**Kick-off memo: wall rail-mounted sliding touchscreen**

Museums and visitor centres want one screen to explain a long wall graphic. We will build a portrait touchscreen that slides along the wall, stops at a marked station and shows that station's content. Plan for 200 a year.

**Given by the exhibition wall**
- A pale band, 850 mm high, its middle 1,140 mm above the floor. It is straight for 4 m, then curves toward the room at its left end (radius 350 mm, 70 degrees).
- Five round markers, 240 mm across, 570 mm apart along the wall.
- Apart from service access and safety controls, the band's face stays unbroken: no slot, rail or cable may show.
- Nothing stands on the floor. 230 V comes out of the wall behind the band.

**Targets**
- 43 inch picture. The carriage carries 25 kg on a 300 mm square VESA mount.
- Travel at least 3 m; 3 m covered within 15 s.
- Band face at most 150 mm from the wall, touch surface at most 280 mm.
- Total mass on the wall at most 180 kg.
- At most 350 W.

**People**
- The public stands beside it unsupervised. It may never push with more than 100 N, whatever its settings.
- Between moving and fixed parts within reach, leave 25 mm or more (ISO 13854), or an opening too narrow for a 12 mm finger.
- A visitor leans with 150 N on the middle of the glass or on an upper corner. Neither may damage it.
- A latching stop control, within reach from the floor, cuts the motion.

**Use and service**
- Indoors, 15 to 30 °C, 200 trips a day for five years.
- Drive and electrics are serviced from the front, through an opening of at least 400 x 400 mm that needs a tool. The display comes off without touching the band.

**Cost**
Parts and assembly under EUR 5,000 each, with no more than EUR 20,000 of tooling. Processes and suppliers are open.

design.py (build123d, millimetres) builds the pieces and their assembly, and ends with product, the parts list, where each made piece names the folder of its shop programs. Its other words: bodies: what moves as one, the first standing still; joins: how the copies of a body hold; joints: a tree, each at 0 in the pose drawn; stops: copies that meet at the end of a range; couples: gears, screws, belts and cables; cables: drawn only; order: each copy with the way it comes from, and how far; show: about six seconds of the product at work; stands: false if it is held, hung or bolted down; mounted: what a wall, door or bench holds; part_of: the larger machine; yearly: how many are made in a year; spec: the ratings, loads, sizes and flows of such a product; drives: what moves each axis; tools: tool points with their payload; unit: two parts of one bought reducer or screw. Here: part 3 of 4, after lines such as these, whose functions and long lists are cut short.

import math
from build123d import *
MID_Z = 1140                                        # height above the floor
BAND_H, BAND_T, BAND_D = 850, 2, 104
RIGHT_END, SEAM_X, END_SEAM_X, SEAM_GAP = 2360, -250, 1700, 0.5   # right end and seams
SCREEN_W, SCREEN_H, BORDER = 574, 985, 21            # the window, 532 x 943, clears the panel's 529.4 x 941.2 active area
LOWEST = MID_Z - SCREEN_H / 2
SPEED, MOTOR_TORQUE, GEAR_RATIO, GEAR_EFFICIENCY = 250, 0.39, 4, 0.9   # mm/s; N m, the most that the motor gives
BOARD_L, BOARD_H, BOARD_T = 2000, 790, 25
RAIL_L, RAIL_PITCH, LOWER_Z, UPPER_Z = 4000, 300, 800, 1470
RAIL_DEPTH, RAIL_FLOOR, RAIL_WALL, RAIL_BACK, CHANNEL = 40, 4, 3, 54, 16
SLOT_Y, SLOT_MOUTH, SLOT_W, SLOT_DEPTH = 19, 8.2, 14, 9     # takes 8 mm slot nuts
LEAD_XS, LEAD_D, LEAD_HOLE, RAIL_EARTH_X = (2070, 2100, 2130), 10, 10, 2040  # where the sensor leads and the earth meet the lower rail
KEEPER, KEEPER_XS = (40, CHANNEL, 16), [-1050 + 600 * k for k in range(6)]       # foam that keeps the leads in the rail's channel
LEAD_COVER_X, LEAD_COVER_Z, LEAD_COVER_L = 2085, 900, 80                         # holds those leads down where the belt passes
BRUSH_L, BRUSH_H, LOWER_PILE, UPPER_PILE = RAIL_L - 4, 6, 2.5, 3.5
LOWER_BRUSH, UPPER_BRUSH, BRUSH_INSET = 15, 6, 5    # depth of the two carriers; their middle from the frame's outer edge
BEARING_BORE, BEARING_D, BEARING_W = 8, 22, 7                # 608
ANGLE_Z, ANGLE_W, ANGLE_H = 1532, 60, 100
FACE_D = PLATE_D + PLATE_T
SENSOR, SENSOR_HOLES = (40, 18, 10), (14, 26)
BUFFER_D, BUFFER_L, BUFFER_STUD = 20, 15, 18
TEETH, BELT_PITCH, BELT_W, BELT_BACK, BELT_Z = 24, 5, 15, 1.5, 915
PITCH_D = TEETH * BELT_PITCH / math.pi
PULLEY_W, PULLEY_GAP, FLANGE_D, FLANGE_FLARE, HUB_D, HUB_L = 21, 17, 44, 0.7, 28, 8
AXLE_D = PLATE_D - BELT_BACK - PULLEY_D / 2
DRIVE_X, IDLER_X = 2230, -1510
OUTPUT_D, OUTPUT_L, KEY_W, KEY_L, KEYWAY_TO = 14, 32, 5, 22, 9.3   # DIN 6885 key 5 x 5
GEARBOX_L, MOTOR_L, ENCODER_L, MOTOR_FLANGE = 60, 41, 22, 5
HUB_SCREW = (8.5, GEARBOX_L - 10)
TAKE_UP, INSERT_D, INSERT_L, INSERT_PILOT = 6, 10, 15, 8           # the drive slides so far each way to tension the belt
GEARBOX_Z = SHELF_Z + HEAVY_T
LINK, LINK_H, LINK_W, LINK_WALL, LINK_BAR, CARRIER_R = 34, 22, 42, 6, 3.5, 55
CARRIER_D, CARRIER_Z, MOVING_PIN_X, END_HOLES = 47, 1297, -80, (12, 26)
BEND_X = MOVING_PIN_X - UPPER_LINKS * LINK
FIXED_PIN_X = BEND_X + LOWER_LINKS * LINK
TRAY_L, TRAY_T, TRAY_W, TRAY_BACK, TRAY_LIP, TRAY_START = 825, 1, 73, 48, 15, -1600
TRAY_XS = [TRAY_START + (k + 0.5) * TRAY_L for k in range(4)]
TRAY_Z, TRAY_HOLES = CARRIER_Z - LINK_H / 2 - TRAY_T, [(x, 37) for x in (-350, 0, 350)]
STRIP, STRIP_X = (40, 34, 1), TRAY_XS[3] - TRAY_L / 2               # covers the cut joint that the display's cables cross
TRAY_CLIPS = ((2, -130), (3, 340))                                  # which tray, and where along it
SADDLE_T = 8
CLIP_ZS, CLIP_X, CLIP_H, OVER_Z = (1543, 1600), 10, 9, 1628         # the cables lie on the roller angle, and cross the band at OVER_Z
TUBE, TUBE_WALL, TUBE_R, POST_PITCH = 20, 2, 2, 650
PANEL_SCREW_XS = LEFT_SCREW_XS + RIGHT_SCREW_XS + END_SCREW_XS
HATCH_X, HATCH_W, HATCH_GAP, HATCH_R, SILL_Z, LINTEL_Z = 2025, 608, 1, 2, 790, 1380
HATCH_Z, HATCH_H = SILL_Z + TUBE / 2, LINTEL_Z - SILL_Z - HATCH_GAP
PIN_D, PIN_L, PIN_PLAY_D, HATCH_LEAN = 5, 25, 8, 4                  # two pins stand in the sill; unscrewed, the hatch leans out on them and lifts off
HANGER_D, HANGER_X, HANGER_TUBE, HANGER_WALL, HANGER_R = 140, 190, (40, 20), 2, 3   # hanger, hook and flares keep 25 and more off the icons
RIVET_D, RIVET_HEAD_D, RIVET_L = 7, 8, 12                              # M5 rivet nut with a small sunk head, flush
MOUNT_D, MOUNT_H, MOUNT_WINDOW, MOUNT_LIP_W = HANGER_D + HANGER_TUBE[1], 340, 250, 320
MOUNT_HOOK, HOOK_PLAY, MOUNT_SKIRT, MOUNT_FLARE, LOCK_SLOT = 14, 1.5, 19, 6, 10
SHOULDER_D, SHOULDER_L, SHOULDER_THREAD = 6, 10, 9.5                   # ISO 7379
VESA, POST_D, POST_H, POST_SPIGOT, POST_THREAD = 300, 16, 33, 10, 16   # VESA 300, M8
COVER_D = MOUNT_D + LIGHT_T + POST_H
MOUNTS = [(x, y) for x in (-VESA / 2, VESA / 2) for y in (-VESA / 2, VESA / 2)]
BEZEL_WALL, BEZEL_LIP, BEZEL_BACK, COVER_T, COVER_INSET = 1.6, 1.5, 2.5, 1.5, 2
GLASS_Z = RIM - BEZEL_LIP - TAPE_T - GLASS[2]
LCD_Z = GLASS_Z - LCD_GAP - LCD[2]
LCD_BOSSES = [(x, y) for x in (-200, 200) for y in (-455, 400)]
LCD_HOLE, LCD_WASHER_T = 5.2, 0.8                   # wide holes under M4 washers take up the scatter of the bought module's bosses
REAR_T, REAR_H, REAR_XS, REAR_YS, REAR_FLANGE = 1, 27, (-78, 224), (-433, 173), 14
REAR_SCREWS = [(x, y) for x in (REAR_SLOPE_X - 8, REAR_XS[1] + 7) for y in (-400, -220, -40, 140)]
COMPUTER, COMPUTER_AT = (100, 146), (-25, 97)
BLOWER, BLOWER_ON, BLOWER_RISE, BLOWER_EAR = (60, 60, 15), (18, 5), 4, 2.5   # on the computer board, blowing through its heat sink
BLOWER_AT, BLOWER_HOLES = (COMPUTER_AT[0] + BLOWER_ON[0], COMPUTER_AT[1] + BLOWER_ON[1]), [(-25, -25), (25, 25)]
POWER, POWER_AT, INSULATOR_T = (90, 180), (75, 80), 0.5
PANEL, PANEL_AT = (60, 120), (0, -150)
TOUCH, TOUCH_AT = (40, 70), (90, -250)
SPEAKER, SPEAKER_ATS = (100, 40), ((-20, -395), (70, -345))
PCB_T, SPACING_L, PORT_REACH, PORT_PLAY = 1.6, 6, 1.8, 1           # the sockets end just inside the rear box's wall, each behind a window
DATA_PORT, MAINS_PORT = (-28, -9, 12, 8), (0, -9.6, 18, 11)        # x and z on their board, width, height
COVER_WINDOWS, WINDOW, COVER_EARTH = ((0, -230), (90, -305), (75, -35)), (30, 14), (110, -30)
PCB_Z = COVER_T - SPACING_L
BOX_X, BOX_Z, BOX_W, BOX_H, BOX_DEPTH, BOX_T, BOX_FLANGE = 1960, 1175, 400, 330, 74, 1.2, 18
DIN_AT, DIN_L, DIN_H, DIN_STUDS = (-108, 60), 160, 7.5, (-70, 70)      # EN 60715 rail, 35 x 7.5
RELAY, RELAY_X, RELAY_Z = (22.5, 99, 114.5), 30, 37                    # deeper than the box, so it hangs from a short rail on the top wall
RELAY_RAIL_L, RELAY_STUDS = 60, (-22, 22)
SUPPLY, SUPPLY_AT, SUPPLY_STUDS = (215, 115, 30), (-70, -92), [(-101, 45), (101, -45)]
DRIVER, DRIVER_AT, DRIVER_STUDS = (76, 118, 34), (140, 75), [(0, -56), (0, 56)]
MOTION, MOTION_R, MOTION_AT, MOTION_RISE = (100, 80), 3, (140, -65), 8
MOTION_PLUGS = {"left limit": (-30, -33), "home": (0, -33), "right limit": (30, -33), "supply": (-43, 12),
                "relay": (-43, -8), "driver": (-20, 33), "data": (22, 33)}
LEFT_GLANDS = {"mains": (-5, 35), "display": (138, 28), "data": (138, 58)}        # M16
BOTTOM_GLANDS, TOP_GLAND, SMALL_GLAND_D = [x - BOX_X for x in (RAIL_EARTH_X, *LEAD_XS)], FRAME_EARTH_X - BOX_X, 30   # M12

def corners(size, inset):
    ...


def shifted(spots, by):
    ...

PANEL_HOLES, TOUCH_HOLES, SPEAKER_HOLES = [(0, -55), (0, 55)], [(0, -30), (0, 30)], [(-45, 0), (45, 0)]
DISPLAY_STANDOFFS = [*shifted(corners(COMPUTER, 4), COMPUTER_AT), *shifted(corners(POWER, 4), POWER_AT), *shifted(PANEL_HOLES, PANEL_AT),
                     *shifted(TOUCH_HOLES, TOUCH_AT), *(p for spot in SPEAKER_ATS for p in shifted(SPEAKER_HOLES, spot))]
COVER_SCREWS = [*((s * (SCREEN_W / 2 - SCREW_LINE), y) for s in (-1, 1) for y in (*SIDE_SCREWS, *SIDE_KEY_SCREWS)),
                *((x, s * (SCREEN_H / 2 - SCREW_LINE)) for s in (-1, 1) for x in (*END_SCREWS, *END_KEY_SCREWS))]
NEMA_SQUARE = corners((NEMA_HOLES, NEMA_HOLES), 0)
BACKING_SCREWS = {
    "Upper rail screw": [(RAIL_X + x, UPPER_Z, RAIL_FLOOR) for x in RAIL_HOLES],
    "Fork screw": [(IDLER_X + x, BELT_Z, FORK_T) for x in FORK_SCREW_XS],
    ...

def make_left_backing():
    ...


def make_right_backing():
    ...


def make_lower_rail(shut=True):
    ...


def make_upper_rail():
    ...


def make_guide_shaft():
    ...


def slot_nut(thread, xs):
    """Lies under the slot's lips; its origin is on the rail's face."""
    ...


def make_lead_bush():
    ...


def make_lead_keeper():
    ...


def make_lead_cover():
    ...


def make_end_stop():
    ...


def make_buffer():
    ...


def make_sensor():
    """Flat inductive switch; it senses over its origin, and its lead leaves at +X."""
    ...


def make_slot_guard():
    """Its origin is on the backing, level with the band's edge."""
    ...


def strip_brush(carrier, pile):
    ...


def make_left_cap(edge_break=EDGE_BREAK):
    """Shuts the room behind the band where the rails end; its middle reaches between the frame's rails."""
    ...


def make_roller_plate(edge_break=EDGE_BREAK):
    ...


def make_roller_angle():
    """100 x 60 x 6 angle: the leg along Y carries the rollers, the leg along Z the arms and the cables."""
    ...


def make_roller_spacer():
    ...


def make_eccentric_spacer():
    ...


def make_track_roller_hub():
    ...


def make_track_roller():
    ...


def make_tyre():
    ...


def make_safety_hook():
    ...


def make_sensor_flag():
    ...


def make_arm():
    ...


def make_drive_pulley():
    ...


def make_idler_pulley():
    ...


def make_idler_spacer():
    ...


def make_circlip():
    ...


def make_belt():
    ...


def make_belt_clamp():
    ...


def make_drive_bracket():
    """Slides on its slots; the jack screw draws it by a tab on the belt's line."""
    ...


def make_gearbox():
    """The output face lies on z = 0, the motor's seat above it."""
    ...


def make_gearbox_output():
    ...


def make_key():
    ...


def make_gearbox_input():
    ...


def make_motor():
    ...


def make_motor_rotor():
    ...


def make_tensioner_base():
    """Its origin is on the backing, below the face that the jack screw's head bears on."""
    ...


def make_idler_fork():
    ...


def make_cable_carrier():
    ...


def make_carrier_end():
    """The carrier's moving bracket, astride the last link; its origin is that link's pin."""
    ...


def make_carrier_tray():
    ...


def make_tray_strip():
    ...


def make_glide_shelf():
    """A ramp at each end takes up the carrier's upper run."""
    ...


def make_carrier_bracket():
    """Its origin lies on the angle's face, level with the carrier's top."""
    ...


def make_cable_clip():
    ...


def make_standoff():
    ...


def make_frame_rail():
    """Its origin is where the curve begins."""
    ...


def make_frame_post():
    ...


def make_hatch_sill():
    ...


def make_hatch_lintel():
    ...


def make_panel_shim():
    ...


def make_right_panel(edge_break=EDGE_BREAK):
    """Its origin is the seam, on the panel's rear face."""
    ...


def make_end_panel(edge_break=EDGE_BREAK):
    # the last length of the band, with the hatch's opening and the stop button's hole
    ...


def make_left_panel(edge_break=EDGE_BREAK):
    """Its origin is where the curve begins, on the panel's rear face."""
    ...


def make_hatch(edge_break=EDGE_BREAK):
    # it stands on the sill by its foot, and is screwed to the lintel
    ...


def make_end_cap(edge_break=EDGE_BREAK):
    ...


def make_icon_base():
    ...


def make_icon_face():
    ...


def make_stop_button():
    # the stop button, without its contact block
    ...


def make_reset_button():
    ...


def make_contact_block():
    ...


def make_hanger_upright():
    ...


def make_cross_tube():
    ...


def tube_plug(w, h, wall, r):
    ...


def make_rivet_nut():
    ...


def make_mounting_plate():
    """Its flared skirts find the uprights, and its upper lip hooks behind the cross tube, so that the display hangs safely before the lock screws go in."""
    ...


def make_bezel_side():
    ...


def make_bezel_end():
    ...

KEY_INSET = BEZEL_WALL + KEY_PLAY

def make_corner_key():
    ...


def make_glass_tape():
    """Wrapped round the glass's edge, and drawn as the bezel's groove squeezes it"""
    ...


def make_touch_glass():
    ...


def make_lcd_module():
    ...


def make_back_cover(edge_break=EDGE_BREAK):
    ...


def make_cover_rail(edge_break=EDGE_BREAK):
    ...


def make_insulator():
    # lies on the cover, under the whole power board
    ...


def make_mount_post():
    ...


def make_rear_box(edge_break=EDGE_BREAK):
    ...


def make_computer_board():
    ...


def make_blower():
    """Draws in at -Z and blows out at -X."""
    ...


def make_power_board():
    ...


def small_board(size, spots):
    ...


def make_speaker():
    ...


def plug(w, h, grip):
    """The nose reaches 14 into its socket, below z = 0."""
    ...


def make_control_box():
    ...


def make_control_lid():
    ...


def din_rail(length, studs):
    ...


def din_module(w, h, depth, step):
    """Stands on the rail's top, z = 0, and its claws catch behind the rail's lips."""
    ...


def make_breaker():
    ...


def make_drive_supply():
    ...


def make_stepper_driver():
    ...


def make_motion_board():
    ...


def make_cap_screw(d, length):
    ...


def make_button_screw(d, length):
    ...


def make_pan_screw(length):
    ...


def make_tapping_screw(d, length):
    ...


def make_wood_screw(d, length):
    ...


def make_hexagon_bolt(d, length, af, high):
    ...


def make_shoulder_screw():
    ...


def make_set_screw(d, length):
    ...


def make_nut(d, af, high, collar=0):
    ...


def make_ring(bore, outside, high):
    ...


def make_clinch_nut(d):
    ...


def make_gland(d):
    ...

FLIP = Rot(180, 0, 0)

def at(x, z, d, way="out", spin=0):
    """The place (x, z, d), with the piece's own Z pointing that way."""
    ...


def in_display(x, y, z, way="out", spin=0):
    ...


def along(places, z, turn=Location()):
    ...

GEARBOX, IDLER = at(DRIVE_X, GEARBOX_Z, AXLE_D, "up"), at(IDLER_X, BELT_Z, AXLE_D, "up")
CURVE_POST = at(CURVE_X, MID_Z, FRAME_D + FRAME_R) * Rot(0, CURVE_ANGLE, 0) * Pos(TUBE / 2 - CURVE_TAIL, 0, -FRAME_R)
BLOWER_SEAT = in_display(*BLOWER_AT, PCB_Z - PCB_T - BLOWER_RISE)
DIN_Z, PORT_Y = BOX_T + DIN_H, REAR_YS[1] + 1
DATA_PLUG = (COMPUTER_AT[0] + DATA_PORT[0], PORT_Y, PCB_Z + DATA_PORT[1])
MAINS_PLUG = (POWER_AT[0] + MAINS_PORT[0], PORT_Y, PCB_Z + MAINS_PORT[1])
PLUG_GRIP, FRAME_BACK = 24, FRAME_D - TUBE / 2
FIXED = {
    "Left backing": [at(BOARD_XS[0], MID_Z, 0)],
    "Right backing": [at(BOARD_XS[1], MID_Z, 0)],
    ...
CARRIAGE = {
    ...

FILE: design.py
    "Mounting plate": [at(0, MID_Z, MOUNT_D)],
    "Mount screw": [at(x, MID_Z + y, MOUNT_D, "in") for x, y in MOUNTS],
    "Bezel side": [in_display(s * SCREEN_W / 2, 0, 0, spin=90 * s) for s in (-1, 1)],
    "Bezel end": [in_display(0, s * SCREEN_H / 2, 0, spin=90 + 90 * s) for s in (-1, 1)],
    "Corner key": [in_display(x, y, COVER_T + BEZEL_BACK, spin=spin) for (x, y), spin in zip(corners((SCREEN_W, SCREEN_H), KEY_INSET), (0, -90, 90, 180))],
    "Glass tape": [in_display(0, 0, GLASS_Z)],
    "Touch glass": [in_display(0, 0, GLASS_Z)],
    "LCD module": [in_display(0, 0, LCD_Z)],
    "Back cover": [in_display(0, 0, 0)],
    "Cover rail": [in_display(s * VESA / 2, 0, 0, "in") for s in (-1, 1)],
    "Cover screw": [in_display(x, y, 0, "in") for x, y in COVER_SCREWS],
    "LCD washer": [in_display(x, y, 0, "in") for x, y in LCD_BOSSES],
    "LCD screw": [in_display(x, y, -LCD_WASHER_T, "in") for x, y in LCD_BOSSES],
    "Mount post": [in_display(x, y, 0, "in") for x, y in MOUNTS],
    "Cover nut": [in_display(x, y, COVER_T) for x, y in REAR_SCREWS],
    "Cover standoff": [in_display(x, y, COVER_T, "in") for x, y in DISPLAY_STANDOFFS],
    "Cover earth stud": [in_display(*COVER_EARTH, COVER_T, "in")],
    "Cover earth nut": [in_display(*COVER_EARTH, 0, "in")],
    "Computer board": [in_display(*COMPUTER_AT, PCB_Z)],
    "Blower": [BLOWER_SEAT],
    "Blower screw": [BLOWER_SEAT * Pos(x, y, -BLOWER_EAR) * FLIP for x, y in BLOWER_HOLES],
    "Insulator": [in_display(*POWER_AT, 0, "in")],
    "Power board": [in_display(*POWER_AT, PCB_Z)],
    "Panel board": [in_display(*PANEL_AT, PCB_Z)],
    "Touch board": [in_display(*TOUCH_AT, PCB_Z)],
    "Speaker": [in_display(*spot, PCB_Z) for spot in SPEAKER_ATS],
    "Display board screw": [in_display(x, y, PCB_Z - PCB_T, "in") for x, y in DISPLAY_STANDOFFS],
    "Rear box": [in_display(0, 0, 0)],
    "Rear box screw": [in_display(x, y, -REAR_T, "in") for x, y in REAR_SCREWS],
    "Mains plug": [in_display(*MAINS_PLUG, "up")],
    "Data plug": [in_display(*DATA_PLUG, "up")],
}
OUTPUT = {
    "Gearbox output": [GEARBOX],
    "Pulley key": [GEARBOX],
    "Drive pulley": [at(DRIVE_X, BELT_Z, AXLE_D, "up")],
    "Pulley set screw": [at(DRIVE_X, BELT_Z + (PULLEY_W + HUB_L) / 2, AXLE_D + OUTPUT_D / 2 + 8)],
}
ROTOR = {"Gearbox input": [GEARBOX], "Hub screw": [GEARBOX * Pos(HUB_SCREW[0], -3, HUB_SCREW[1]) * Rot(90, 0, 0)], "Motor rotor": along([GEARBOX], GEARBOX_L)}
IDLING = {"Idler pulley": [IDLER], "Idler outer ring": FIXED["Idler inner ring"], "Idler circlip": along([IDLER], BEARING_W)}
ROLLING = {"Track roller": CARRIAGE["Track roller hub"], "Tyre": CARRIAGE["Tyre inner ring"], "Tyre outer ring": CARRIAGE["Tyre inner ring"]}
PLACES = FIXED | CARRIAGE | OUTPUT | ROTOR | IDLING | ROLLING


def placed(name, piece):
    return [place * piece for place in PLACES[name]]


if __name__ == "__main__":
    wood_pan, sheet_screw, m4x8 = make_tapping_screw(4.8, 22), make_tapping_screw(4.2, 9.5), make_button_screw(4, 8)
    m4_nut, m6_clinch, m3_clinch, m8_lock, m4_stud = make_nut(4, 7, 3.2), make_clinch_nut(6), make_clinch_nut(3), make_nut(8, 13, 6.8, 9.2), make_ring(0, 4, 8)
    m4_lock, m6_lock = make_nut(4, 7, 3.2, 5), make_nut(6, 10, 5.2, 7)
    inner_ring, outer_ring = make_ring(BEARING_BORE, 12.5, BEARING_W), make_ring(13.1, BEARING_D, BEARING_W)
    assembly = Compound(children=[
        *placed("Left backing", make_left_backing()),  # Left backing
        *placed("Right backing", make_right_backing()),  # Right backing
        *placed("Wall anchor", make_wood_screw(8, 80)),  # Wall anchor
        *placed("Slot guard", make_slot_guard()),  # Slot guard
        *placed("Guard screw", make_tapping_screw(3.5, 16)),  # Guard screw
        *placed("Lower rail", make_lower_rail()),  # Lower rail
        *placed("Guide shaft", make_guide_shaft()),  # Guide shaft
        *placed("Lower rail screw", make_wood_screw(6, 25)),  # Lower rail screw
        *placed("Rail earth screw", sheet_screw),  # Rail earth screw
        *placed("Lead bush", make_lead_bush()),  # Lead bush
        *placed("Lead keeper", make_lead_keeper()),  # Lead keeper
        *placed("Lead cover", make_lead_cover()),  # Lead cover
        *placed("Lead cover screw", wood_pan),  # Lead cover screw
        *placed("Upper rail", make_upper_rail()),  # Upper rail
        *placed("Upper rail screw", wood_pan),  # Upper rail screw
        *placed("Limit switch", make_sensor()),  # Limit switch
        *placed("Home sensor", make_sensor()),  # Home sensor
        *placed("Sensor nut", slot_nut(3, SENSOR_HOLES)),  # Sensor nut
        *placed("Sensor screw", make_cap_screw(3, 12)),  # Sensor screw
        *placed("End stop", make_end_stop()),  # End stop
        *placed("Stop nut", slot_nut(6, [0])),  # Stop nut
        *placed("Stop screw", make_cap_screw(6, 12)),  # Stop screw
        *placed("Buffer", make_buffer()),  # Buffer
        *placed("Buffer nut", m6_lock),  # Buffer nut
        *placed("Drive bracket", make_drive_bracket()),  # Drive bracket
        *placed("Drive insert", make_ring(6, INSERT_D, INSERT_L)),  # Drive insert
        *placed("Drive washer", make_ring(6.4, 12, 1.6)),  # Drive washer
        *placed("Drive screw", make_cap_screw(6, 20)),  # Drive screw
        *placed("Gearbox", make_gearbox()),  # Gearbox
        *placed("Gearbox output", make_gearbox_output()),  # Gearbox output
        *placed("Gearbox input", make_gearbox_input()),  # Gearbox input
        *placed("Hub screw", make_cap_screw(4, 12)),  # Hub screw
        *placed("Gearbox screw", make_button_screw(5, 12)),  # Gearbox screw
        *placed("Motor", make_motor()),  # Motor
        *placed("Motor rotor", make_motor_rotor()),  # Motor rotor
        *placed("Motor screw", make_cap_screw(4, 12)),  # Motor screw
        *placed("Pulley key", make_key()),  # Pulley key
        *placed("Drive pulley", make_drive_pulley()),  # Drive pulley
        *placed("Pulley set screw", make_set_screw(4, 8)),  # Pulley set screw
        *placed("Tensioner base", make_tensioner_base()),  # Tensioner base
        *placed("Tensioner screw", wood_pan),  # Tensioner screw
        *placed("Jack nut", m6_clinch),  # Jack nut
        *placed("Jack screw", make_hexagon_bolt(6, 40, 10, 4)),  # Jack screw
        *placed("Idler fork", make_idler_fork()),  # Idler fork
        *placed("Fork screw", wood_pan),  # Fork screw
        *placed("Idler pulley", make_idler_pulley()),  # Idler pulley
        *placed("Idler outer ring", outer_ring),  # Idler outer ring
        *placed("Idler inner ring", inner_ring),  # Idler inner ring
        *placed("Idler circlip", make_circlip()),  # Idler circlip
        *placed("Idler spacer", make_idler_spacer()),  # Idler spacer
        *placed("Idler bolt", make_cap_screw(8, 55)),  # Idler bolt
        *placed("Idler nut", m8_lock),  # Idler nut
        *placed("Belt", make_belt()),  # Belt
        *placed("Carrier tray", make_carrier_tray()),  # Carrier tray
        *placed("Tray screw", wood_pan),  # Tray screw
        *placed("Tray strip", make_tray_strip()),  # Tray strip
        *placed("Cable carrier", make_cable_carrier()),  # Cable carrier
        *placed("Carrier end", make_carrier_end()),  # Carrier end
        *placed("Fixed end screw", make_button_screw(4, 12)),  # Fixed end screw
        *placed("Tray clip", make_cable_clip()),  # Tray clip
        *placed("Tray clip screw", make_button_screw(4, 16)),  # Tray clip screw
        *placed("Tray nut", m4_lock),  # Tray nut
        *placed("Glide shelf", make_glide_shelf()),  # Glide shelf
        *placed("Glide screw", wood_pan),  # Glide screw

        *placed("Control box", make_control_box()),  # Control box
        *placed("Box screw", wood_pan),  # Box screw
        *placed("Box stud", m4_stud),  # Box stud
        *placed("Box nut", m4_nut),  # Box nut
        *placed("Board standoff", make_ring(3, 4.2, MOTION_RISE)),  # Board standoff
        *placed("Motion board", make_motion_board()),  # Motion board
        *placed("Motion board screw", make_pan_screw(6)),  # Motion board screw
        *placed("DIN rail", din_rail(DIN_L, DIN_STUDS)),  # DIN rail
        *placed("Mains terminals", din_module(36, 56, 42, 38)),  # Mains terminals
        *placed("Breaker", make_breaker()),  # Breaker
        *placed("Control supply", din_module(18, 90, 55, 40)),  # Control supply
        *placed("Relay rail", din_rail(RELAY_RAIL_L, RELAY_STUDS)),  # Relay rail
        *placed("Relay stud", m4_stud),  # Relay stud
        *placed("Relay nut", m4_nut),  # Relay nut
        *placed("Safety relay", din_module(*RELAY, 100)),  # Safety relay
        *placed("Drive supply", make_drive_supply()),  # Drive supply
        *placed("Stepper driver", make_stepper_driver()),  # Stepper driver
        *placed("Large gland", make_gland(16)),  # Large gland
        *placed("Large gland nut", make_nut(16, 24, 8)),  # Large gland nut
        *placed("Small gland", make_gland(12)),  # Small gland
        *placed("Small gland nut", make_nut(12, 18, 6)),  # Small gland nut
        *placed("Lid nut", m3_clinch),  # Lid nut
        *placed("Control lid", make_control_lid()),  # Control lid
        *placed("Lid screw", make_pan_screw(5)),  # Lid screw
        *placed("Standoff", make_standoff()),  # Standoff
        *placed("Standoff screw", wood_pan),  # Standoff screw
        *placed("Frame rail", make_frame_rail()),  # Frame rail
        *placed("Frame post", make_frame_post()),  # Frame post
        *placed("Post screw", sheet_screw),  # Post screw
        *placed("Hatch sill", make_hatch_sill()),  # Hatch sill
        *placed("Hatch lintel", make_hatch_lintel()),  # Hatch lintel
        *placed("Hatch nut", make_rivet_nut()),  # Hatch nut
        *placed("Lower brush", strip_brush(LOWER_BRUSH, LOWER_PILE)),  # Lower brush
        *placed("Upper brush", strip_brush(UPPER_BRUSH, UPPER_PILE)),  # Upper brush
        *placed("Frame plug", tube_plug(TUBE, TUBE, TUBE_WALL, TUBE_R)),  # Frame plug
        *placed("Frame earth screw", sheet_screw),  # Frame earth screw
        *placed("Left cap", make_left_cap()),  # Left cap
        *placed("Left cap screw", wood_pan),  # Left cap screw
        *placed("End cap", make_end_cap()),  # End cap
        *placed("Cap screw", sheet_screw),  # Cap screw
        *placed("Cap tab screw", wood_pan),  # Cap tab screw
        *placed("Stop button", make_stop_button()),  # Stop button
        *placed("Reset button", make_reset_button()),  # Reset button
        *placed("Stop contacts", make_contact_block()),  # Stop contacts
        *placed("Reset contact", make_contact_block()),  # Reset contact
        *placed("Left panel", make_left_panel()),  # Left panel
        *placed("Right panel", make_right_panel()),  # Right panel
        *placed("End panel", make_end_panel()),  # End panel
        *placed("Panel screw", make_tapping_screw(4.2, 13)),  # Panel screw
        *placed("Panel shim", make_panel_shim()),  # Panel shim
        *placed("Tail screw", sheet_screw),  # Tail screw
        *placed("Hatch", make_hatch()),  # Hatch
        *placed("Hatch pin", make_ring(0, PIN_D, PIN_L)),  # Hatch pin
        *placed("Hatch screw", make_button_screw(5, 12)),  # Hatch screw
        *placed("Icon base", make_icon_base()),  # Icon base
        *placed("Icon face", make_icon_face()),  # Icon face
        *placed("Roller plate", make_roller_plate()),  # Roller plate
        *placed("Roller angle", make_roller_angle()),  # Roller angle
        *placed("Roller spacer", make_roller_spacer()),  # Roller spacer
        *placed("Eccentric spacer", make_eccentric_spacer()),  # Eccentric spacer
        *placed("Track roller hub", make_track_roller_hub()),  # Track roller hub
        *placed("Track roller", make_track_roller()),  # Track roller
        *placed("Tyre inner ring", inner_ring),  # Tyre inner ring
        *placed("Tyre outer ring", outer_ring),  # Tyre outer ring
        *placed("Tyre", make_tyre()),  # Tyre
        *placed("Lower roller bolt", make_cap_screw(8, 50)),  # Lower roller bolt
        *placed("Upper roller bolt", make_cap_screw(8, 45)),  # Upper roller bolt
        *placed("Roller washer", make_ring(8.4, 16, 1.6)),  # Roller washer
        *placed("Roller nut", m8_lock),  # Roller nut
        *placed("Safety hook", make_safety_hook()),  # Safety hook
        *placed("Hook screw", m4x8),  # Hook screw
        *placed("Sensor flag", make_sensor_flag()),  # Sensor flag
        *placed("Flag screw", make_button_screw(4, 10)),  # Flag screw
        *placed("Belt clamp", make_belt_clamp()),  # Belt clamp
        *placed("Clamp screw", make_cap_screw(5, 16)),  # Clamp screw
        *placed("Arm", make_arm()),  # Arm
        *placed("Arm bolt", make_cap_screw(6, 20)),  # Arm bolt
        *placed("Arm nut", m6_lock),  # Arm nut
        *placed("Arm clinch nut", m6_clinch),  # Arm clinch nut
        *placed("Carrier bracket", make_carrier_bracket()),  # Carrier bracket
        *placed("Bracket screw", m4x8),  # Bracket screw
        *placed("Moving end screw", make_button_screw(4, 10)),  # Moving end screw
        *placed("Cable clip", make_cable_clip()),  # Cable clip
        *placed("Clip screw", make_button_screw(4, 16)),  # Clip screw
        *placed("Hanger upright", make_hanger_upright()),  # Hanger upright
        *placed("Cross tube", make_cross_tube()),  # Cross tube
        *placed("Hanger screw", make_cap_screw(6, 12)),  # Hanger screw
        *placed("Tube plug", tube_plug(*HANGER_TUBE, HANGER_WALL, HANGER_R)),  # Tube plug
        *placed("Rivet nut", make_rivet_nut()),  # Rivet nut
        *placed("Mounting plate", make_mounting_plate()),  # Mounting plate
        *placed("Lock washer", make_ring(5.3, 10, 1)),  # Lock washer
        *placed("Lock screw", make_cap_screw(5, 16)),  # Lock screw
        *placed("Shoulder screw", make_shoulder_screw()),  # Shoulder screw
        *placed("Mount screw", make_button_screw(8, 16)),  # Mount screw
        *placed("Bezel side", make_bezel_side()),  # Bezel side
        *placed("Bezel end", make_bezel_end()),  # Bezel end
        *placed("Corner key", make_corner_key()),  # Corner key
        *placed("Glass tape", make_glass_tape()),  # Glass tape
        *placed("Touch glass", make_touch_glass()),  # Touch glass
        *placed("LCD module", make_lcd_module()),  # LCD module
        *placed("Back cover", make_back_cover()),  # Back cover
        *placed("Cover rail", make_cover_rail()),  # Cover rail
        *placed("Cover screw", make_tapping_screw(2.9, 9.5)),  # Cover screw
        *placed("LCD washer", make_ring(4.3, 9, LCD_WASHER_T)),  # LCD washer
        *placed("LCD screw", m4x8),  # LCD screw
        *placed("Mount post", make_mount_post()),  # Mount post
        *placed("Cover nut", m3_clinch),  # Cover nut
        *placed("Cover standoff", make_ring(3, 4.2, SPACING_L)),  # Cover standoff
        *placed("Cover earth stud", m4_stud),  # Cover earth stud
        *placed("Cover earth nut", m4_nut),  # Cover earth nut
        *placed("Computer board", make_computer_board()),  # Computer board
        *placed("Blower", make_blower()),  # Blower
        *placed("Blower screw", make_pan_screw(6)),  # Blower screw
        *placed("Insulator", make_insulator()),  # Insulator
        *placed("Power board", make_power_board()),  # Power board
        *placed("Panel board", small_board(PANEL, PANEL_HOLES)),  # Panel board
        *placed("Touch board", small_board(TOUCH, TOUCH_HOLES)),  # Touch board
        *placed("Speaker", make_speaker()),  # Speaker
        *placed("Display board screw", make_pan_screw(6)),  # Display board screw
        *placed("Rear box", make_rear_box()),  # Rear box
        *placed("Rear box screw", make_pan_screw(4)),  # Rear box screw
        *placed("Mains plug", plug(*MAINS_PORT[2:], PLUG_GRIP)),  # Mains plug
        *placed("Data plug", plug(*DATA_PORT[2:], PLUG_GRIP)),  # Data plug
    ])


def every(*names):
    return [f"{name}-{k + 1}" for name in names for k in range(len(PLACES[name]))]


def some(name, *numbers):
    return [f"{name}-{k}" for k in numbers]


def point(x, z, d):
    return [x, -BOARD_T - d, z - LOWEST]


def made(name, material, finish, **more):
    return {name: {"folder": name.lower().replace(" ", "_"), "material": material, "finish": finish, **more}}


def standard(size, *names):
    return {name: {"bought": size} for name in names}


def unit(name, what, material, finish, grams, **more):
    return {name: {"bought": what, "material": material, "finish": finish, "grams": grams, **more}}


def thread(d, pitch, start, end, male=False):
    return {"male": male, "d": d, "pitch": pitch, "from": list(start), "to": list(end)}


def joined(how, copies, others):
    """Each copy to its own one of the others, or all to the same one."""
    return [[a, b, how] for a, b in zip(copies, others * len(copies) if len(others) == 1 else others)]


OUT, IN, UP, DOWN, RIGHT, LEFT = [0, -1, 0], [0, 1, 0], [0, 0, 1], [0, 0, -1], [1, 0, 0], [-1, 0, 0]
TAIL_FRONT, TAIL_END = list(CURVE_POST.z_axis.direction), list(-CURVE_POST.x_axis.direction)
HATCH_LIFT = list(Vector(0, 0, PIN_L).rotate(Axis.X, HATCH_LEAN))


def put(copies, way=OUT, travel=120):
    return {"put": copies, "from": way, "travel": travel}


def first(copy):
    return {"put": [copy]}


def group(name, *steps):
    return {"group": name, "steps": list(steps)}


def lead(d, finish, body, *path, r=None):
    """A cable along straight runs through the corners of the path, bent at three diameters or r."""
    return {"d": d, "finish": finish, "through": run(body, path, r or 3 * d)}


def run(body, path, r):
    spots = [Vector(*point(*p)) for p in path]
    ways = [(b - a).normalized() for a, b in zip(spots, spots[1:])]
    marks = [(spots[0], ways[0])]
    for corner, a, b in zip(spots[1:], ways, ways[1:]):
        back = r * math.tan(math.radians(a.get_angle(b)) / 2)
        marks += [(corner - a * back, a), (corner + b * back, b)]
    marks.append((spots[-1], ways[-1]))
    apart = [m for m, last in zip(marks, [None, *marks]) if not last or (m[0] - last[0]).length > 0.5]
    return [[body, [round(v, 2) for v in p], [round(v, 4) for v in w]] for p, w in apart]


def boxed(*path):
    return [(BOX_X + x, BOX_Z + y, z) for x, y, z in path]


def screened(*path):
    return [(x, MID_Z + y, COVER_D + z) for x, y, z in path]


def socket(name, z=MOTION_RISE + PCB_T):
    return (MOTION_AT[0] + MOTION_PLUGS[name][0], MOTION_AT[1] + MOTION_PLUGS[name][1], z)


def display_cable(d, finish, start, plane, rise_x, port):
    """From the control box along the tray, round the carrier, up the roller angle's face, over the band and down to its plug."""
    y, z = start[-1][1:]
    low, top, bend = CARRIER_Z, CARRIER_Z + 2 * CARRIER_R, BEND_X - CARRIER_R
    floor, lane, (near, far) = TRAY_Z + TRAY_T + d / 2, CARRIER_D - rise_x, (TRAY_XS[k] + x for k, x in TRAY_CLIPS)
    over = [(STRIP_X + x, floor + rise, lane) for x, rise in ((35, 0), (25, STRIP[2]), (-25, STRIP[2]), (-35, 0))]
    fixed = [*start, (far + 90, y, z), (far + 20, floor, lane), *over, (near - 20, floor, lane), (FIXED_PIN_X + LINK + 10, low, plane), (bend, low, plane)]
    face, out = FACE_D + d / 2, COVER_D + port[2]
    moving = [(MOVING_PIN_X, top, plane), (rise_x, top, plane), (rise_x, ANGLE_Z - 20, face), (rise_x, OVER_Z, face), (rise_x, OVER_Z, out), (rise_x, 1520, out),
              (port[0], 1400, out), (port[0], MID_Z + PORT_Y + PLUG_GRIP, out)]
    loop = [["frame", point(BEND_X, low, plane), LEFT], ["frame", point(bend, low + CARRIER_R, plane), UP], ["frame", point(BEND_X, top, plane), RIGHT]]
    return {"d": d, "finish": finish, "through": run("frame", fixed, 3 * d)[:-1] + loop + run("carriage", moving, 3 * d)}


def sensor_lead(x, exit_x, name, lane):
    """Into the rail's channel, up through the rail and under the lead cover to the motion board."""
    tail, slot, channel, over = x + SENSOR[0] - SENSOR[1] / 2, LOWER_Z + SLOT_Y, LOWER_Z + lane, RAIL_DEPTH + SENSOR[2] / 2
    u, v, _ = socket(name)
    return lead(4, "grey plastic", "frame", (tail, slot, over), (tail + 8, slot, over), (tail + 34, channel, over), (tail + 64, channel, LEAD_D),
                (exit_x, channel, LEAD_D), *up_to_box(exit_x), *boxed((u, v, SMALL_GLAND_D), socket(name)))


def up_to_box(x):
    flat, half = 3, LEAD_COVER_L / 2 + 8
    return [(x, LOWER_Z + RAIL_BACK / 2 + 9, LEAD_D), (x, LEAD_COVER_Z - half, flat), (x, LEAD_COVER_Z + half, flat), (x, BOX_Z - BOX_H / 2 - 32, SMALL_GLAND_D)]


def wire(d, finish, *path):
    return lead(d, finish, "frame", *boxed(*path))


def jumper(d, finish, a, b, height=-22):
    """Inside the display: up from one connector, across, and down to another."""
    return lead(d, finish, "carriage", *screened(a, (*a[:2], height), (*b[:2], height), b))


PLYWOOD, PROFILE, BAR, ALU_SHEET = "plywood", "aluminium 6063-T6", "aluminium 6061-T6", "aluminium 5052-H32"
MILD, DC01, GALVANISED, STAINLESS = "mild steel S235", "steel DC01", "galvanised steel DX51D", "stainless steel 303"
BAND_PAINT, WHITE, BLACK = "#b9b6b3 paint", "#f2f2f4 paint", "black paint"
MOTOR_NAME = f"closed-loop stepper motor NEMA 23, {MOTOR_TORQUE} N m, 36 V 2 A, with 1000-line encoder"
GEARBOX_NAME, ROLLER_NAME = f"planetary gearbox 57 mm, {GEAR_RATIO}:1", "track roller bearing SG25 8x30x14"
CARRIER_NAME, CLIP_NAME = "cable drag chain 15 x 30, R55, 58 links, with end brackets", "twin cable clip 6 and 7 mm"
RIVET_NAME = "blind rivet nut M5 with small sunk head"
RIVET_THREADS = [thread(5, 0.8, (0, 0, 0), (0, 0, -RIVET_L))]
DRIVE_FORCE = int(MOTOR_TORQUE * GEAR_RATIO * GEAR_EFFICIENCY * 2000 / PITCH_D)

PIECES = {
    **made("Left backing", PLYWOOD, "plywood"), **made("Right backing", PLYWOOD, "plywood"),
    **made("Lower rail", PROFILE, "aluminium", set=True), **made("Upper rail", PROFILE, "aluminium"),
    **made("Slot guard", ALU_SHEET, "aluminium"), **made("Left cap", ALU_SHEET, "aluminium"), **made("Lead cover", GALVANISED, "zinc steel"),
    **made("End stop", MILD, "zinc steel"), **made("Drive bracket", MILD, "zinc steel"),
    **made("Tensioner base", MILD, "zinc steel"), **made("Idler fork", MILD, "zinc steel"), **made("Idler spacer", STAINLESS, "stainless steel"),
    **made("Carrier tray", GALVANISED, "zinc steel"), **made("Glide shelf", GALVANISED, "zinc steel"), **made("Carrier bracket", GALVANISED, "zinc steel"),
    **made("Control box", DC01, "light grey paint"), **made("Control lid", DC01, "light grey paint"), **made("Motion board", "FR4", "green plastic"),
    **made("Standoff", GALVANISED, "zinc steel"),
    **made("Frame rail", BAR, "aluminium"), **made("Frame post", BAR, "aluminium"), **made("Hatch sill", BAR, "aluminium"), **made("Hatch lintel", BAR, "aluminium"),
    **made("Left panel", ALU_SHEET, BAND_PAINT), **made("Right panel", ALU_SHEET, BAND_PAINT), **made("End panel", ALU_SHEET, BAND_PAINT),
    **made("End cap", ALU_SHEET, BAND_PAINT), **made("Hatch", ALU_SHEET, BAND_PAINT),
    **made("Icon base", "acrylic", "#e6e8f0 plastic"), **made("Icon face", "acrylic", "#1b3776 plastic"),
    **made("Roller plate", BAR, "aluminium"), **made("Roller angle", BAR, "aluminium"),
    **made("Roller spacer", STAINLESS, "stainless steel"), **made("Eccentric spacer", STAINLESS, "stainless steel"),
    **made("Tyre", "acetal (POM)", "black plastic"), **made("Safety hook", MILD, "zinc steel"), **made("Sensor flag", MILD, "zinc steel"),
    **made("Belt clamp", BAR, "aluminium"), **made("Arm", MILD, "zinc steel"),
    **made("Hanger upright", MILD, BLACK), **made("Cross tube", MILD, BLACK), **made("Mounting plate", DC01, BLACK),
    **made("Bezel side", PROFILE, WHITE), **made("Bezel end", PROFILE, WHITE), **made("Corner key", PROFILE, "aluminium"),
    **made("Back cover", DC01, BLACK), **made("Cover rail", DC01, BLACK), **made("Mount post", MILD, BLACK), **made("Rear box", DC01, BLACK),
    **made("Insulator", "PC V0", "black plastic"),
    "Wall anchor": {"bought": "WOOD 8x80", "hosted": True},
    **standard("WOOD 6x25", "Lower rail screw"), **standard("TAPPING 4.8x22", *BACKING_SCREWS),
    **standard("TAPPING 4.2x9.5", "Post screw", "Tail screw", "Cap screw", "Rail earth screw", "Frame earth screw"),
    **standard("TAPPING 4.2x13", "Panel screw"), **standard("TAPPING 3.5x16", "Guard screw"), **standard("TAPPING 2.9x9.5", "Cover screw"),
    **standard("ISO4762 M3x12", "Sensor screw"), **standard("ISO4762 M4x12", "Motor screw", "Hub screw"), **standard("ISO4762 M5x16", "Clamp screw", "Lock screw"),
    **standard("ISO4762 M6x12", "Stop screw", "Hanger screw"), **standard("ISO4017 M6x40", "Jack screw"),
    **standard("ISO4762 M6x20", "Arm bolt", "Drive screw"), **standard("ISO4762 M8x45", "Upper roller bolt"),
    **standard("ISO4762 M8x50", "Lower roller bolt"), **standard("ISO4762 M8x55", "Idler bolt"),
    **standard("ISO7380 M4x12", "Fixed end screw"), **standard("ISO10511 M4", "Tray nut"),
    **standard("ISO7380 M4x8", "Hook screw", "Bracket screw", "LCD screw"), **standard("ISO7380 M4x10", "Flag screw", "Moving end screw"),
    **standard("ISO7380 M4x16", "Clip screw", "Tray clip screw"),
    **standard("ISO7380 M5x12", "Gearbox screw", "Hatch screw"), **standard("ISO7380 M8x16", "Mount screw"),
    **standard("ISO7045 M3x4", "Rear box screw"), **standard("ISO7045 M3x5", "Lid screw"), **standard("ISO7045 M3x6", "Motion board screw", "Display board screw", "Blower screw"),
    **standard("ISO4026 M4x8", "Pulley set screw"), **standard("ISO4032 M4", "Box nut", "Relay nut", "Cover earth nut"),
    **standard("ISO7040 M6", "Arm nut", "Buffer nut"), **standard("ISO7040 M8", "Roller nut", "Idler nut"),
    **standard("ISO7089 M4", "LCD washer"), **standard("ISO7089 M5", "Lock washer"), **standard("ISO7089 M6", "Drive washer"), **standard("ISO7089 M8", "Roller washer"),
    **standard("CLINCH M3", "Lid nut", "Cover nut"), **standard("CLINCH M6", "Jack nut", "Arm clinch nut"),
    **standard("STUD M4x8", "Box stud", "Relay stud", "Cover earth stud"), **standard("STUD M5x25", "Hatch pin"),
    **standard("STANDOFF M3x8", "Board standoff"), **standard("STANDOFF M3x6", "Cover standoff"),
    **standard("GLAND M16", "Large gland"), **standard("GLAND M12", "Small gland"),
    **standard("ISO4035 M16x1.5", "Large gland nut"), **standard("ISO4035 M12x1.5", "Small gland nut"),
    **standard("BEARING 608", "Idler inner ring", "Idler outer ring", "Tyre inner ring", "Tyre outer ring"),
    **unit("Guide shaft", "linear shaft 10 h6 x 4000, hardened and ground", "hardened shaft steel", "chrome", 2470),
    **unit("Track roller hub", ROLLER_NAME, "bearing steel 100Cr6", "steel", 15), **unit("Track roller", ROLLER_NAME, "bearing steel 100Cr6", "steel", 37),
    **unit("Sensor nut", "slot nut 8, two M3", MILD, "zinc steel", 17, threads=[thread(3, 0.5, (x, 0, -1), (x, 0, 1 - SLOT_DEPTH)) for x in SENSOR_HOLES]),
    **unit("Stop nut", "slot nut 8, M6", MILD, "zinc steel", 9, threads=[thread(6, 1, (0, 0, -1), (0, 0, 1 - SLOT_DEPTH))]),
    **unit("Rivet nut", RIVET_NAME, MILD, "zinc steel", 2, threads=RIVET_THREADS), **unit("Hatch nut", RIVET_NAME, MILD, "zinc steel", 2, threads=RIVET_THREADS),
    **unit("Shoulder screw", "shoulder screw ISO 7379 6 x 10, M5", "alloy steel 42CrMo4", "blackened steel", 6, threads=[thread(5, 0.8, (0, 0, 0), (0, 0, -SHOULDER_THREAD), True)]),
    **unit("Drive insert", "screw-in insert for wood M6 x 15", MILD, "zinc steel", 5,
           threads=[thread(6, 1, (0, 0, 0), (0, 0, INSERT_L)), thread(INSERT_D, -3, (0, 0, 0), (0, 0, INSERT_L), True)]),
    **unit("Buffer", "rubber buffer 20 x 15 with stud M6 x 18", "rubber NR", "black rubber", 12, threads=[thread(6, 1, (0, 0, 0), (0, 0, -BUFFER_STUD), True)]),
    **unit("Limit switch", "inductive proximity switch 24 V, PNP, normally closed, 5 mm", "PBT-GF30", "#d8a21a plastic", 20),
    **unit("Home sensor", "inductive proximity sensor 24 V, PNP, normally open, 5 mm", "PBT-GF30", "#d8a21a plastic", 20),
    **unit("Gearbox", GEARBOX_NAME, "steel C45", "aluminium", 720,
           threads=[t for x, y in NEMA_SQUARE for t in (thread(5, 0.8, (x, y, 0), (x, y, 10)), thread(4, 0.7, (x, y, GEARBOX_L), (x, y, GEARBOX_L - 10)))]),
    **unit("Gearbox output", GEARBOX_NAME, "alloy steel 42CrMo4", "steel", 220),
    **unit("Gearbox input", GEARBOX_NAME, "alloy steel 42CrMo4", "steel", 90, threads=[thread(4, 0.7, (HUB_SCREW[0], 0.5, HUB_SCREW[1]), (HUB_SCREW[0], 11, HUB_SCREW[1]))]),
    **unit("Motor", MOTOR_NAME, "electrical steel M400-50A", BLACK, 430), **unit("Motor rotor", MOTOR_NAME, "steel C45", "steel", 150),
    **unit("Drive pulley", "timing pulley HTD 24-5M-15, flanged, bore 14 with keyway and tapped hole", BAR, "aluminium", 55,
           threads=[thread(4, 0.7, (0, -HUB_D / 2, (PULLEY_W + HUB_L) / 2), (0, -OUTPUT_D / 2, (PULLEY_W + HUB_L) / 2))]),
    **unit("Idler pulley", "toothed idler HTD 24-5M-15, flanged, for two 608 bearings", BAR, "aluminium", 36),
    **unit("Pulley key", "parallel key DIN 6885 A 5x5x22", "steel C45", "steel", 4),
    **unit("Idler circlip", "circlip DIN 472 22x1", "spring steel", "blackened steel", 1, flexible=True),
    **unit("Belt", "timing belt HTD 5M, 15 x 7600, polyurethane with steel cords", "TPU", "white plastic", 460),
    **unit("Cable carrier", CARRIER_NAME, "PA6-GF30", "black plastic", 750),
    **unit("Carrier end", CARRIER_NAME, "PA6-GF30", "black plastic", 25, threads=[thread(4, 0.7, (x, LINK_H / 2 + SADDLE_T, 0), (x, LINK_H / 2, 0)) for x in END_HOLES]),
    **unit("Cable clip", CLIP_NAME, "PA6", "black plastic", 3), **unit("Tray clip", CLIP_NAME, "PA6", "black plastic", 3),
    **unit("Lead bush", "flanged cable bush 8 x 10 x 19", "PA6", "black plastic", 1),
    **unit("Lead keeper", "self-adhesive foam block {} x {} x {}".format(*KEEPER), "foam", "black rubber", 1),
    **unit("Tray strip", "self-adhesive polycarbonate strip {} x {} x {}".format(*STRIP), "PC V0", "black plastic", 2),
    **unit("Lower brush", f"self-adhesive strip brush, carrier {LOWER_BRUSH} x {BRUSH_H}, {BRUSH_L} long", "PVC", "black plastic", 510),
    **unit("Upper brush", f"self-adhesive strip brush, carrier {UPPER_BRUSH} x {BRUSH_H}, {BRUSH_L} long", "PVC", "black plastic", 220),
    **unit("Panel shim", "horseshoe shim 20 x 18, in thicknesses from 1 to 5", "PP", "grey plastic", 1),
    **unit("Tube plug", "end plug for tube 40 x 20 x 2", "LDPE", "black plastic", 4), **unit("Frame plug", "end plug for tube 20 x 20 x 2", "LDPE", "black plastic", 2),
    **unit("DIN rail", f"DIN rail 35 x 7.5 x {DIN_L}", GALVANISED, "zinc steel", 56), **unit("Relay rail", f"DIN rail 35 x 7.5 x {RELAY_RAIL_L}", GALVANISED, "zinc steel", 21),
    **unit("Mains terminals", "terminal blocks L, N, PE, 250 V 16 A, for DIN rail", "PA6 V0", "grey plastic", 60),
    **unit("Breaker", "residual-current circuit breaker RCBO 230 V 6 A 30 mA, curve C, two-pole, for DIN rail", "PA6 V0", "white plastic", 190),
    **unit("Control supply", "power supply 230 V to 24 V 15 W, for DIN rail", "PC-ABS V0", "dark grey plastic", 80),
    **unit("Safety relay", "safety relay 24 V, two force-guided contacts 250 V 6 A and a signal contact 24 V, manual reset, for DIN rail", "PA6 V0", "yellow plastic", 180),
    **unit("Drive supply", "enclosed power supply 230 V to 36 V 200 W", ALU_SHEET, "aluminium", 660),
    **unit("Stepper driver", "closed-loop stepper driver 24 to 48 V, 2 A peak", BAR, BLACK, 280),
    **unit("Stop button", "emergency stop mushroom head 22 mm, latching", "PA6", "red plastic", 35, threads=[thread(22, 1, (0, 0, 0), (0, 0, -14), True)]),
    **unit("Reset button", "push button head 22 mm", "PA6", "blue plastic", 15, threads=[thread(22, 1, (0, 0, 0), (0, 0, -14), True)]),
    **unit("Stop contacts", "contact block with ring nut, two normally closed, 24 V 3 A", "PA6 V0", "black plastic", 30, threads=[thread(22, 1, (0, 0, 0), (0, 0, 13))]),
    **unit("Reset contact", "contact block with ring nut, normally open, 24 V 3 A", "PA6 V0", "black plastic", 25, threads=[thread(22, 1, (0, 0, 0), (0, 0, 13))]),
    **unit("Glass tape", "self-adhesive foam glazing tape 16 x 1.5", "foam", "black rubber", 20),
    **unit("Touch glass", "toughened touch glass 43 inch, 4 mm, ten-point capacitive", "glass", "clear", 5200),
    **unit("LCD module", "LCD module 43 inch, 1920 x 1080, with LED backlight 45 W", GALVANISED, "#174a94 plastic", 5200,
           threads=[thread(4, 0.7, (x, y, COVER_T - LCD_Z), (x, y, COVER_T - LCD_Z + 8)) for x, y in LCD_BOSSES]),
    **unit("Computer board", "single-board computer 12 V 25 W with heat sink, RS-485, network and radio", "FR4", "green plastic", 220,
           threads=[thread(3, 0.5, (x, y, -PCB_T - BLOWER_RISE), (x, y, 0)) for x, y in shifted(BLOWER_HOLES, BLOWER_ON)]),
    **unit("Blower", "blower fan 60 x 60 x 15, 12 V 2 W, 9 m3/h", "PBT-GF30 V0", "black plastic", 35),
    **unit("Power board", "display power board 230 V to 12 V and backlight, 120 W, with fuse and C6 inlet", "FR4", "#b8922e plastic", 300),
    **unit("Panel board", "LCD timing board 12 V 4 W", "FR4", "#27507d plastic", 35),
    **unit("Touch board", "USB touch controller board 5 V", "FR4", "green plastic", 15),
    **unit("Speaker", "boxed speaker 8 ohm 5 W", "ABS", "black plastic", 70),
    **unit("Mains plug", "IEC 60320 C5 plug 250 V 2.5 A", "PVC", "black plastic", 15),
    **unit("Data plug", "RJ45 plug with boot", "PC", "#3b6fc4 plastic", 4),
}

JOINS = [
    *joined("crimp", every("Guide shaft"), ["Lower rail-1"]),   # the seats' lips are rolled shut on the shafts
    *joined("press", every("Lead bush"), ["Lower rail-1"]),
    *joined("glue", every("Lead keeper"), ["Lower rail-1"]),
    *joined("glue", every("Tray strip") * 2, some("Carrier tray", 3, 4)),
    *joined("press", every("Tube plug", "Frame plug"), every("Hanger upright") * 2 + every("Frame rail")),
    *joined("press", ["Pulley key-1"], ["Gearbox output-1"]),
    *joined("clamp", ["Gearbox input-1"], ["Motor rotor-1"]),
    *joined("press", every("Idler outer ring"), ["Idler pulley-1"]),
    *joined("snap", ["Idler circlip-1"], ["Idler pulley-1"]),
    *joined("snap", every("Tyre outer ring"), every("Tyre")),   # tight in its seat as well
    *joined("press", ["Jack nut-1"], ["Drive bracket-1"]),
    *joined("press", every("Hatch pin"), ["Hatch-1"]),
    *joined("press", every("Arm clinch nut"), [arm for arm in every("Arm") for _ in range(2)]),
    *joined("press", every("Box stud", "Relay stud", "Board standoff", "Lid nut"), ["Control box-1"]),
    *joined("snap", every("Mains terminals", "Breaker", "Control supply"), ["DIN rail-1"]),
    *joined("snap", ["Safety relay-1"], ["Relay rail-1"]),
    *(join for rail in every("Frame rail") for join in joined("weld", every("Frame post"), [rail])),   # TIG
    *(join for post in some("Frame post", 1, 2) for join in joined("weld", every("Hatch sill", "Hatch lintel"), [post])),
    *joined("crimp", every("Hatch nut"), ["Hatch lintel-1"]),
    *joined("glue", every("Lower brush", "Upper brush"), every("Frame rail")),
    *joined("glue", every("Icon base"), ["Left panel-1"] * 2 + ["Right panel-1"] * 3),
    *joined("glue", every("Icon face"), every("Icon base")),
    *(join for upright in every("Hanger upright") for join in joined("weld", every("Cross tube"), [upright])),   # MAG
    *joined("crimp", every("Rivet nut"), some("Hanger upright", 1, 1, 2, 2)),
    *joined("glue", ["Glass tape-1"], ["Touch glass-1"]),
    *joined("weld", every("Cover rail"), ["Back cover-1"]),   # spot welds every 40 along both flanges
    *joined("weld", every("Mount post"), ["Back cover-1"]),   # TIG, round the spigot
    *joined("weld", every("Mount post"), some("Cover rail", 1, 1, 2, 2)),   # TIG, at the crown
    *joined("glue", ["Insulator-1"], ["Back cover-1"]),
    *joined("press", every("Cover nut", "Cover standoff", "Cover earth stud"), ["Back cover-1"]),
    *joined("press", ["Mains plug-1", "Data plug-1"], ["Power board-1", "Computer board-1"]),   # plugged by hand, the data plug with its latch
]

LOWER_ROLLERS, UPPER_ROLLERS = [f"lower roller {k}" for k in range(1, 5)], [f"upper roller {k}" for k in range(1, 5)]


def hinge(name, on, place):
    return {"name": name, "type": "hinge", "on": on, "moves": name, "at": list(place.position), "axis": [round(v) for v in place.z_axis.direction]}


# Screws without a lock nut on carriage and drive take medium threadlocker; the roller and idler bolts are tightened to 10 N m, the belt to 150 N.
ORDER = [
    first("Left backing-1"), put(["Right backing-1"]), put(every("Wall anchor", "Drive insert")),
    *(put([guard]) for guard in every("Slot guard")), put(every("Guard screw")),
    group("lower rail", first("Lower rail-1"), put(["Guide shaft-1"], UP, 30), put(["Guide shaft-2"], DOWN, 30),
          put(every("Sensor nut"), RIGHT, RAIL_L), put(every("Limit switch", "Home sensor")), put(every("Sensor screw")), put(every("Rail earth screw", "Lead bush"), UP)),
    put(["@lower rail"]), put(every("Lower rail screw")), put(every("Lead keeper")), put(["Upper rail-1"]), put(every("Upper rail screw")),
    group("lower arm left", first("Arm-1"), put(some("Arm clinch nut", 1, 2), IN, 20)),
    group("lower arm right", first("Arm-2"), put(some("Arm clinch nut", 3, 4), IN, 20)),
    group("upper arm left", first("Arm-3"), put(some("Arm clinch nut", 5, 6), IN, 20)),
    group("upper arm right", first("Arm-4"), put(some("Arm clinch nut", 7, 8), IN, 20)),
    group("lower trolley", first("Roller plate-1"), put(some("Roller spacer", 1, 2) + some("Eccentric spacer", 1, 2), IN),
          *(put([hub, roller], IN) for hub, roller in zip(every("Track roller hub"), every("Track roller"))),
          put(every("Lower roller bolt"), IN), put(some("Roller washer", 1, 2, 3, 4)), put(some("Roller nut", 1, 2, 3, 4)),
          put(every("Safety hook"), IN), put(every("Hook screw"), IN), put(["Sensor flag-1"], IN), put(every("Flag screw")),
          put(["@lower arm left"]), put(["@lower arm right"]), put(some("Arm bolt", 1, 2, 3, 4)), put(some("Arm nut", 1, 2, 3, 4), IN)),
    put(["@lower trolley"], RIGHT, 2600),
    *(group(f"tyre {k}", first(f"Tyre-{k}"), put([f"Tyre outer ring-{k}", f"Tyre inner ring-{k}"], DOWN, 20)) for k in range(1, 5)),
    group("upper trolley", first("Roller angle-1"), put(some("Roller spacer", 3, 4) + some("Eccentric spacer", 3, 4), DOWN),
          *(put([f"@tyre {k}"], DOWN) for k in range(1, 5)),
          put(every("Upper roller bolt"), DOWN), put(some("Roller washer", 5, 6, 7, 8), UP), put(some("Roller nut", 5, 6, 7, 8), UP),
          put(["@upper arm left"]), put(["@upper arm right"]), put(some("Arm bolt", 5, 6, 7, 8)), put(some("Arm nut", 5, 6, 7, 8), IN),
          put(["Carrier bracket-1"]), put(every("Bracket screw"))),
    put(["@upper trolley"], RIGHT, 2600),
    put(some("Stop nut", 1, 2), LEFT), put(some("Stop nut", 3, 4), RIGHT, 200), put(every("End stop")), put(every("Stop screw")),
    put(["Buffer-1"], RIGHT, 30), put(["Buffer-2"], LEFT, 30), put(["Buffer nut-1"], LEFT, 30), put(["Buffer nut-2"], RIGHT, 30),
    put(["Tensioner base-1"]), put(every("Tensioner screw")),
    group("drive bracket", first("Drive bracket-1"), put(["Jack nut-1"], LEFT, 20)),
    group("drive", {"put": ["Gearbox-1", "Gearbox output-1", "Gearbox input-1"]}, put(["Pulley key-1"], RIGHT, 20),
          put(["Motor-1", "Motor rotor-1"], UP), put(every("Motor screw"), UP), put(["Hub screw-1"]),
          put(["@drive bracket"], DOWN), put(every("Gearbox screw"), DOWN),
          put(["Drive pulley-1"], DOWN), put(["Pulley set screw-1"])),
    put(["@drive"]), put(every("Drive washer")), put(every("Drive screw")),
    group("idler", first("Idler pulley-1"), *(put([f"Idler outer ring-{k}", f"Idler inner ring-{k}"], UP, 30) for k in (1, 2)), put(["Idler circlip-1"], UP, 20),
          put(["Idler spacer-1"], DOWN, 20), put(["Idler spacer-2"], UP, 20)),
    group("fork", first("Idler fork-1"), put(["@idler"]), put(["Idler bolt-1"], UP), put(["Idler nut-1"], DOWN)),
    put(["@fork"]), put(every("Fork screw")),
    {"put": ["Belt-1"], "in_place": "threaded"},
    {"put": every("Belt clamp"), "path": [[0, 3, 0], [0, 0, 80]]}, put(every("Clamp screw")), put(["Jack screw-1"], RIGHT),
    *(put([tray]) for tray in every("Carrier tray")), put(every("Tray screw")), put(every("Tray strip"), UP),
    # the carrier is laid into its tray link by link
    {"put": ["Cable carrier-1", "Carrier end-1"], "in_place": "threaded"}, put(every("Fixed end screw", "Moving end screw"), UP, 30),
    put(every("Tray clip"), UP), put(every("Tray clip screw"), UP), put(every("Tray nut"), DOWN, 20), put(every("Cable clip")), put(every("Clip screw")),
    put(["Glide shelf-1"]), put(every("Glide screw")),
    group("control box", first("Control box-1"), put(every("Box stud", "Board standoff", "Lid nut"), IN, 20), put(every("Relay stud"), UP, 20),
          put(some("Large gland", 1, 2, 3), LEFT), put(some("Large gland nut", 1, 2, 3), RIGHT, 20),
          put(some("Large gland", 4, 5, 6), RIGHT), put(some("Large gland nut", 4, 5, 6), LEFT, 20),
          put(every("Small gland")[:-1], DOWN), put(every("Small gland nut")[:-1], UP, 20), put(every("Small gland")[-1:], UP), put(every("Small gland nut")[-1:], DOWN, 10),
          put(["Relay rail-1"], DOWN, 20), put(every("Relay nut"), DOWN, 20),
          put(["DIN rail-1", "Drive supply-1", "Stepper driver-1"]), put(every("Box nut")), put(["Motion board-1"]), put(every("Motion board screw")),
          put(every("Mains terminals", "Breaker", "Control supply"))),
    put(["@control box"]), put(every("Box screw")), put(["Safety relay-1"], DOWN, 20), put(["Control lid-1"]), put(every("Lid screw")), put(["Lead cover-1"]), put(every("Lead cover screw")),
    put(every("Standoff")), put(every("Standoff screw")), put(["Left cap-1"]), put(every("Left cap screw")),
    group("band frame", first("Frame rail-1"), put(every("Frame post"), UP), put(every("Hatch sill", "Hatch lintel")), put(["Frame rail-2"], UP), put(every("Hatch nut")),
          put(every("Frame plug"), TAIL_END, 20), put(every("Frame earth screw", "Lower brush", "Upper brush"), IN, 30)),
    put(["@band frame"]), put(every("Post screw"), LEFT, 30),
    group("end cap", first("End cap-1"), put(["Reset button-1"], RIGHT), put(["Reset contact-1"], LEFT)),
    put(["@end cap"], RIGHT), put(every("Cap screw"), RIGHT), put(every("Cap tab screw")),
    group("end panel", first("End panel-1"), put(["Stop button-1"]), put(["Stop contacts-1"], IN)),
    put(every("Left panel", "Right panel"), travel=400), put(["@end panel"], travel=400),
    put(every("Panel screw")[:len(PANEL_SCREW_XS)], UP, 30), put(every("Panel shim"), IN, 20), put(every("Panel screw")[len(PANEL_SCREW_XS):], DOWN, 30),
    put(every("Tail screw"), TAIL_FRONT, 30), put(every("Icon base")), put(every("Icon face")),
    group("hatch", first("Hatch-1"), put(every("Hatch pin"), UP, 30)),
    {"put": ["@hatch"], "turn": {"at": point(HATCH_X, HATCH_Z, BAND_D - 2 * BAND_T), "axis": RIGHT, "angle": HATCH_LEAN}, "path": [HATCH_LIFT, [0, -120, 0]]},
    put(every("Hatch screw")),
    group("hanger", first("Hanger upright-1"), put(every("Cross tube"), RIGHT), put(["Hanger upright-2"], RIGHT),
          put(some("Rivet nut", 1, 2), LEFT, 30), put(some("Rivet nut", 3, 4), RIGHT, 30),
          put(some("Tube plug", 1, 2), UP, 20), put(some("Tube plug", 3, 4), DOWN, 20)),

    put(["@hanger"]), put(every("Hanger screw")),
    group("bezel foot", first("Bezel end-1"), put(["Corner key-1"], LEFT), put(["Corner key-3"], RIGHT)),
    group("bezel head", first("Bezel end-2"), put(["Corner key-2"], LEFT), put(["Corner key-4"], RIGHT)),
    group("cover", first("Back cover-1"), put(every("Cover rail"), IN), put(every("Mount post"), IN),
          put(every("Cover nut", "Cover standoff", "Cover earth stud"), OUT, 20), put(["Insulator-1"], IN)),
    group("pane", first("Touch glass-1"), {"put": ["Glass tape-1"], "in_place": "wound"}),
    group("display", {"put": ["@pane"]}, put(["Bezel side-1"], LEFT), put(["Bezel side-2"], RIGHT), put(["@bezel foot"], DOWN), put(["@bezel head"], UP),
          put(["LCD module-1"], IN), put(["@cover"], IN), put(every("LCD washer"), IN), put(every("Cover screw", "LCD screw"), IN),
          put(every("Computer board", "Power board", "Panel board", "Touch board", "Speaker"), IN), put(every("Display board screw", "Cover earth nut"), IN),
          put(["Blower-1"], IN), put(every("Blower screw"), IN), put(["Rear box-1"], IN), put(every("Rear box screw"), IN), put(["Mains plug-1", "Data plug-1"], UP, 30),
          put(["Mounting plate-1"], IN), put(every("Mount screw"), IN)),
    {"put": ["@display"], "path": [[0, 0, MOUNT_HOOK], [0, -120, 0]]}, put(every("Lock washer"), LEFT), put(every("Lock screw"), LEFT), put(every("Shoulder screw"), RIGHT),
]

# Supply rails
# 230 V: the building's switched spur, mains cable 3 x 1.5, first terminals, 6 A breaker, second terminals; 1.6 A. They feed the control supply,
#   the drive supply through the safety relay's two contacts (one in the live, one in the neutral) and, by a 3 x 0.75 cable in the carrier, the display.
#   Earth goes to the box, the drive supply, the lower rail, the band's frame and the display's cover,
#   each by a wire and a stud or screw of its own; ring terminals and toothed washers are left off
#   The control lid and the rear box take earth from box and cover through their screws, whose heads bear on bare seats
# 36 V 5.9 A: drive supply straight to the stepper driver, on 1.5 mm2 wire. Motor: 2 A a phase, its full current, by the 4 x 0.75 motor cable;
#   its encoder takes 5 V from the driver by the encoder cable. There is no brake.
# 24 V 0.6 A: control supply to the safety relay and the motion board, which feeds both limit switches and the home sensor by their
#   three-core leads, reads them and the relay's signal contact, sends step, direction and enable to the driver, and talks RS-485 over the data cable.
# Stop button and reset button: their heads work the contact blocks, wired by the stop cable to the safety relay, which cuts the drive supply; the computer stays on.
# 12 V 4 A and backlight: the display's power board to computer and LCD; the computer feeds its blower, panel board, touch board and speakers.
BLACK_CABLE, GREY_CABLE, EARTH, LIVE, NEUTRAL, RED = "black rubber", "grey plastic", "#8fb31d plastic", "#6b3d1e plastic", "#2457c5 plastic", "red plastic"
MAINS_Y, MAINS_D = LEFT_GLANDS["mains"]
MOTOR_TOP, CONTACT_X, HEADER_Z = GEARBOX_Z + GEARBOX_L + MOTOR_L + ENCODER_L, RIGHT_END - 45, PCB_Z - 8
LEDGE_Z, SUPPLY_X, DRIVER_X = BOX_T + 20, SUPPLY_AT[0] + SUPPLY[0] / 2 - 9, DRIVER_AT[0] - DRIVER[0] / 2 + 5
RELAY_IN, RELAY_OUT = (RELAY_X + s * RELAY[1] / 2 for s in (-1, 1))
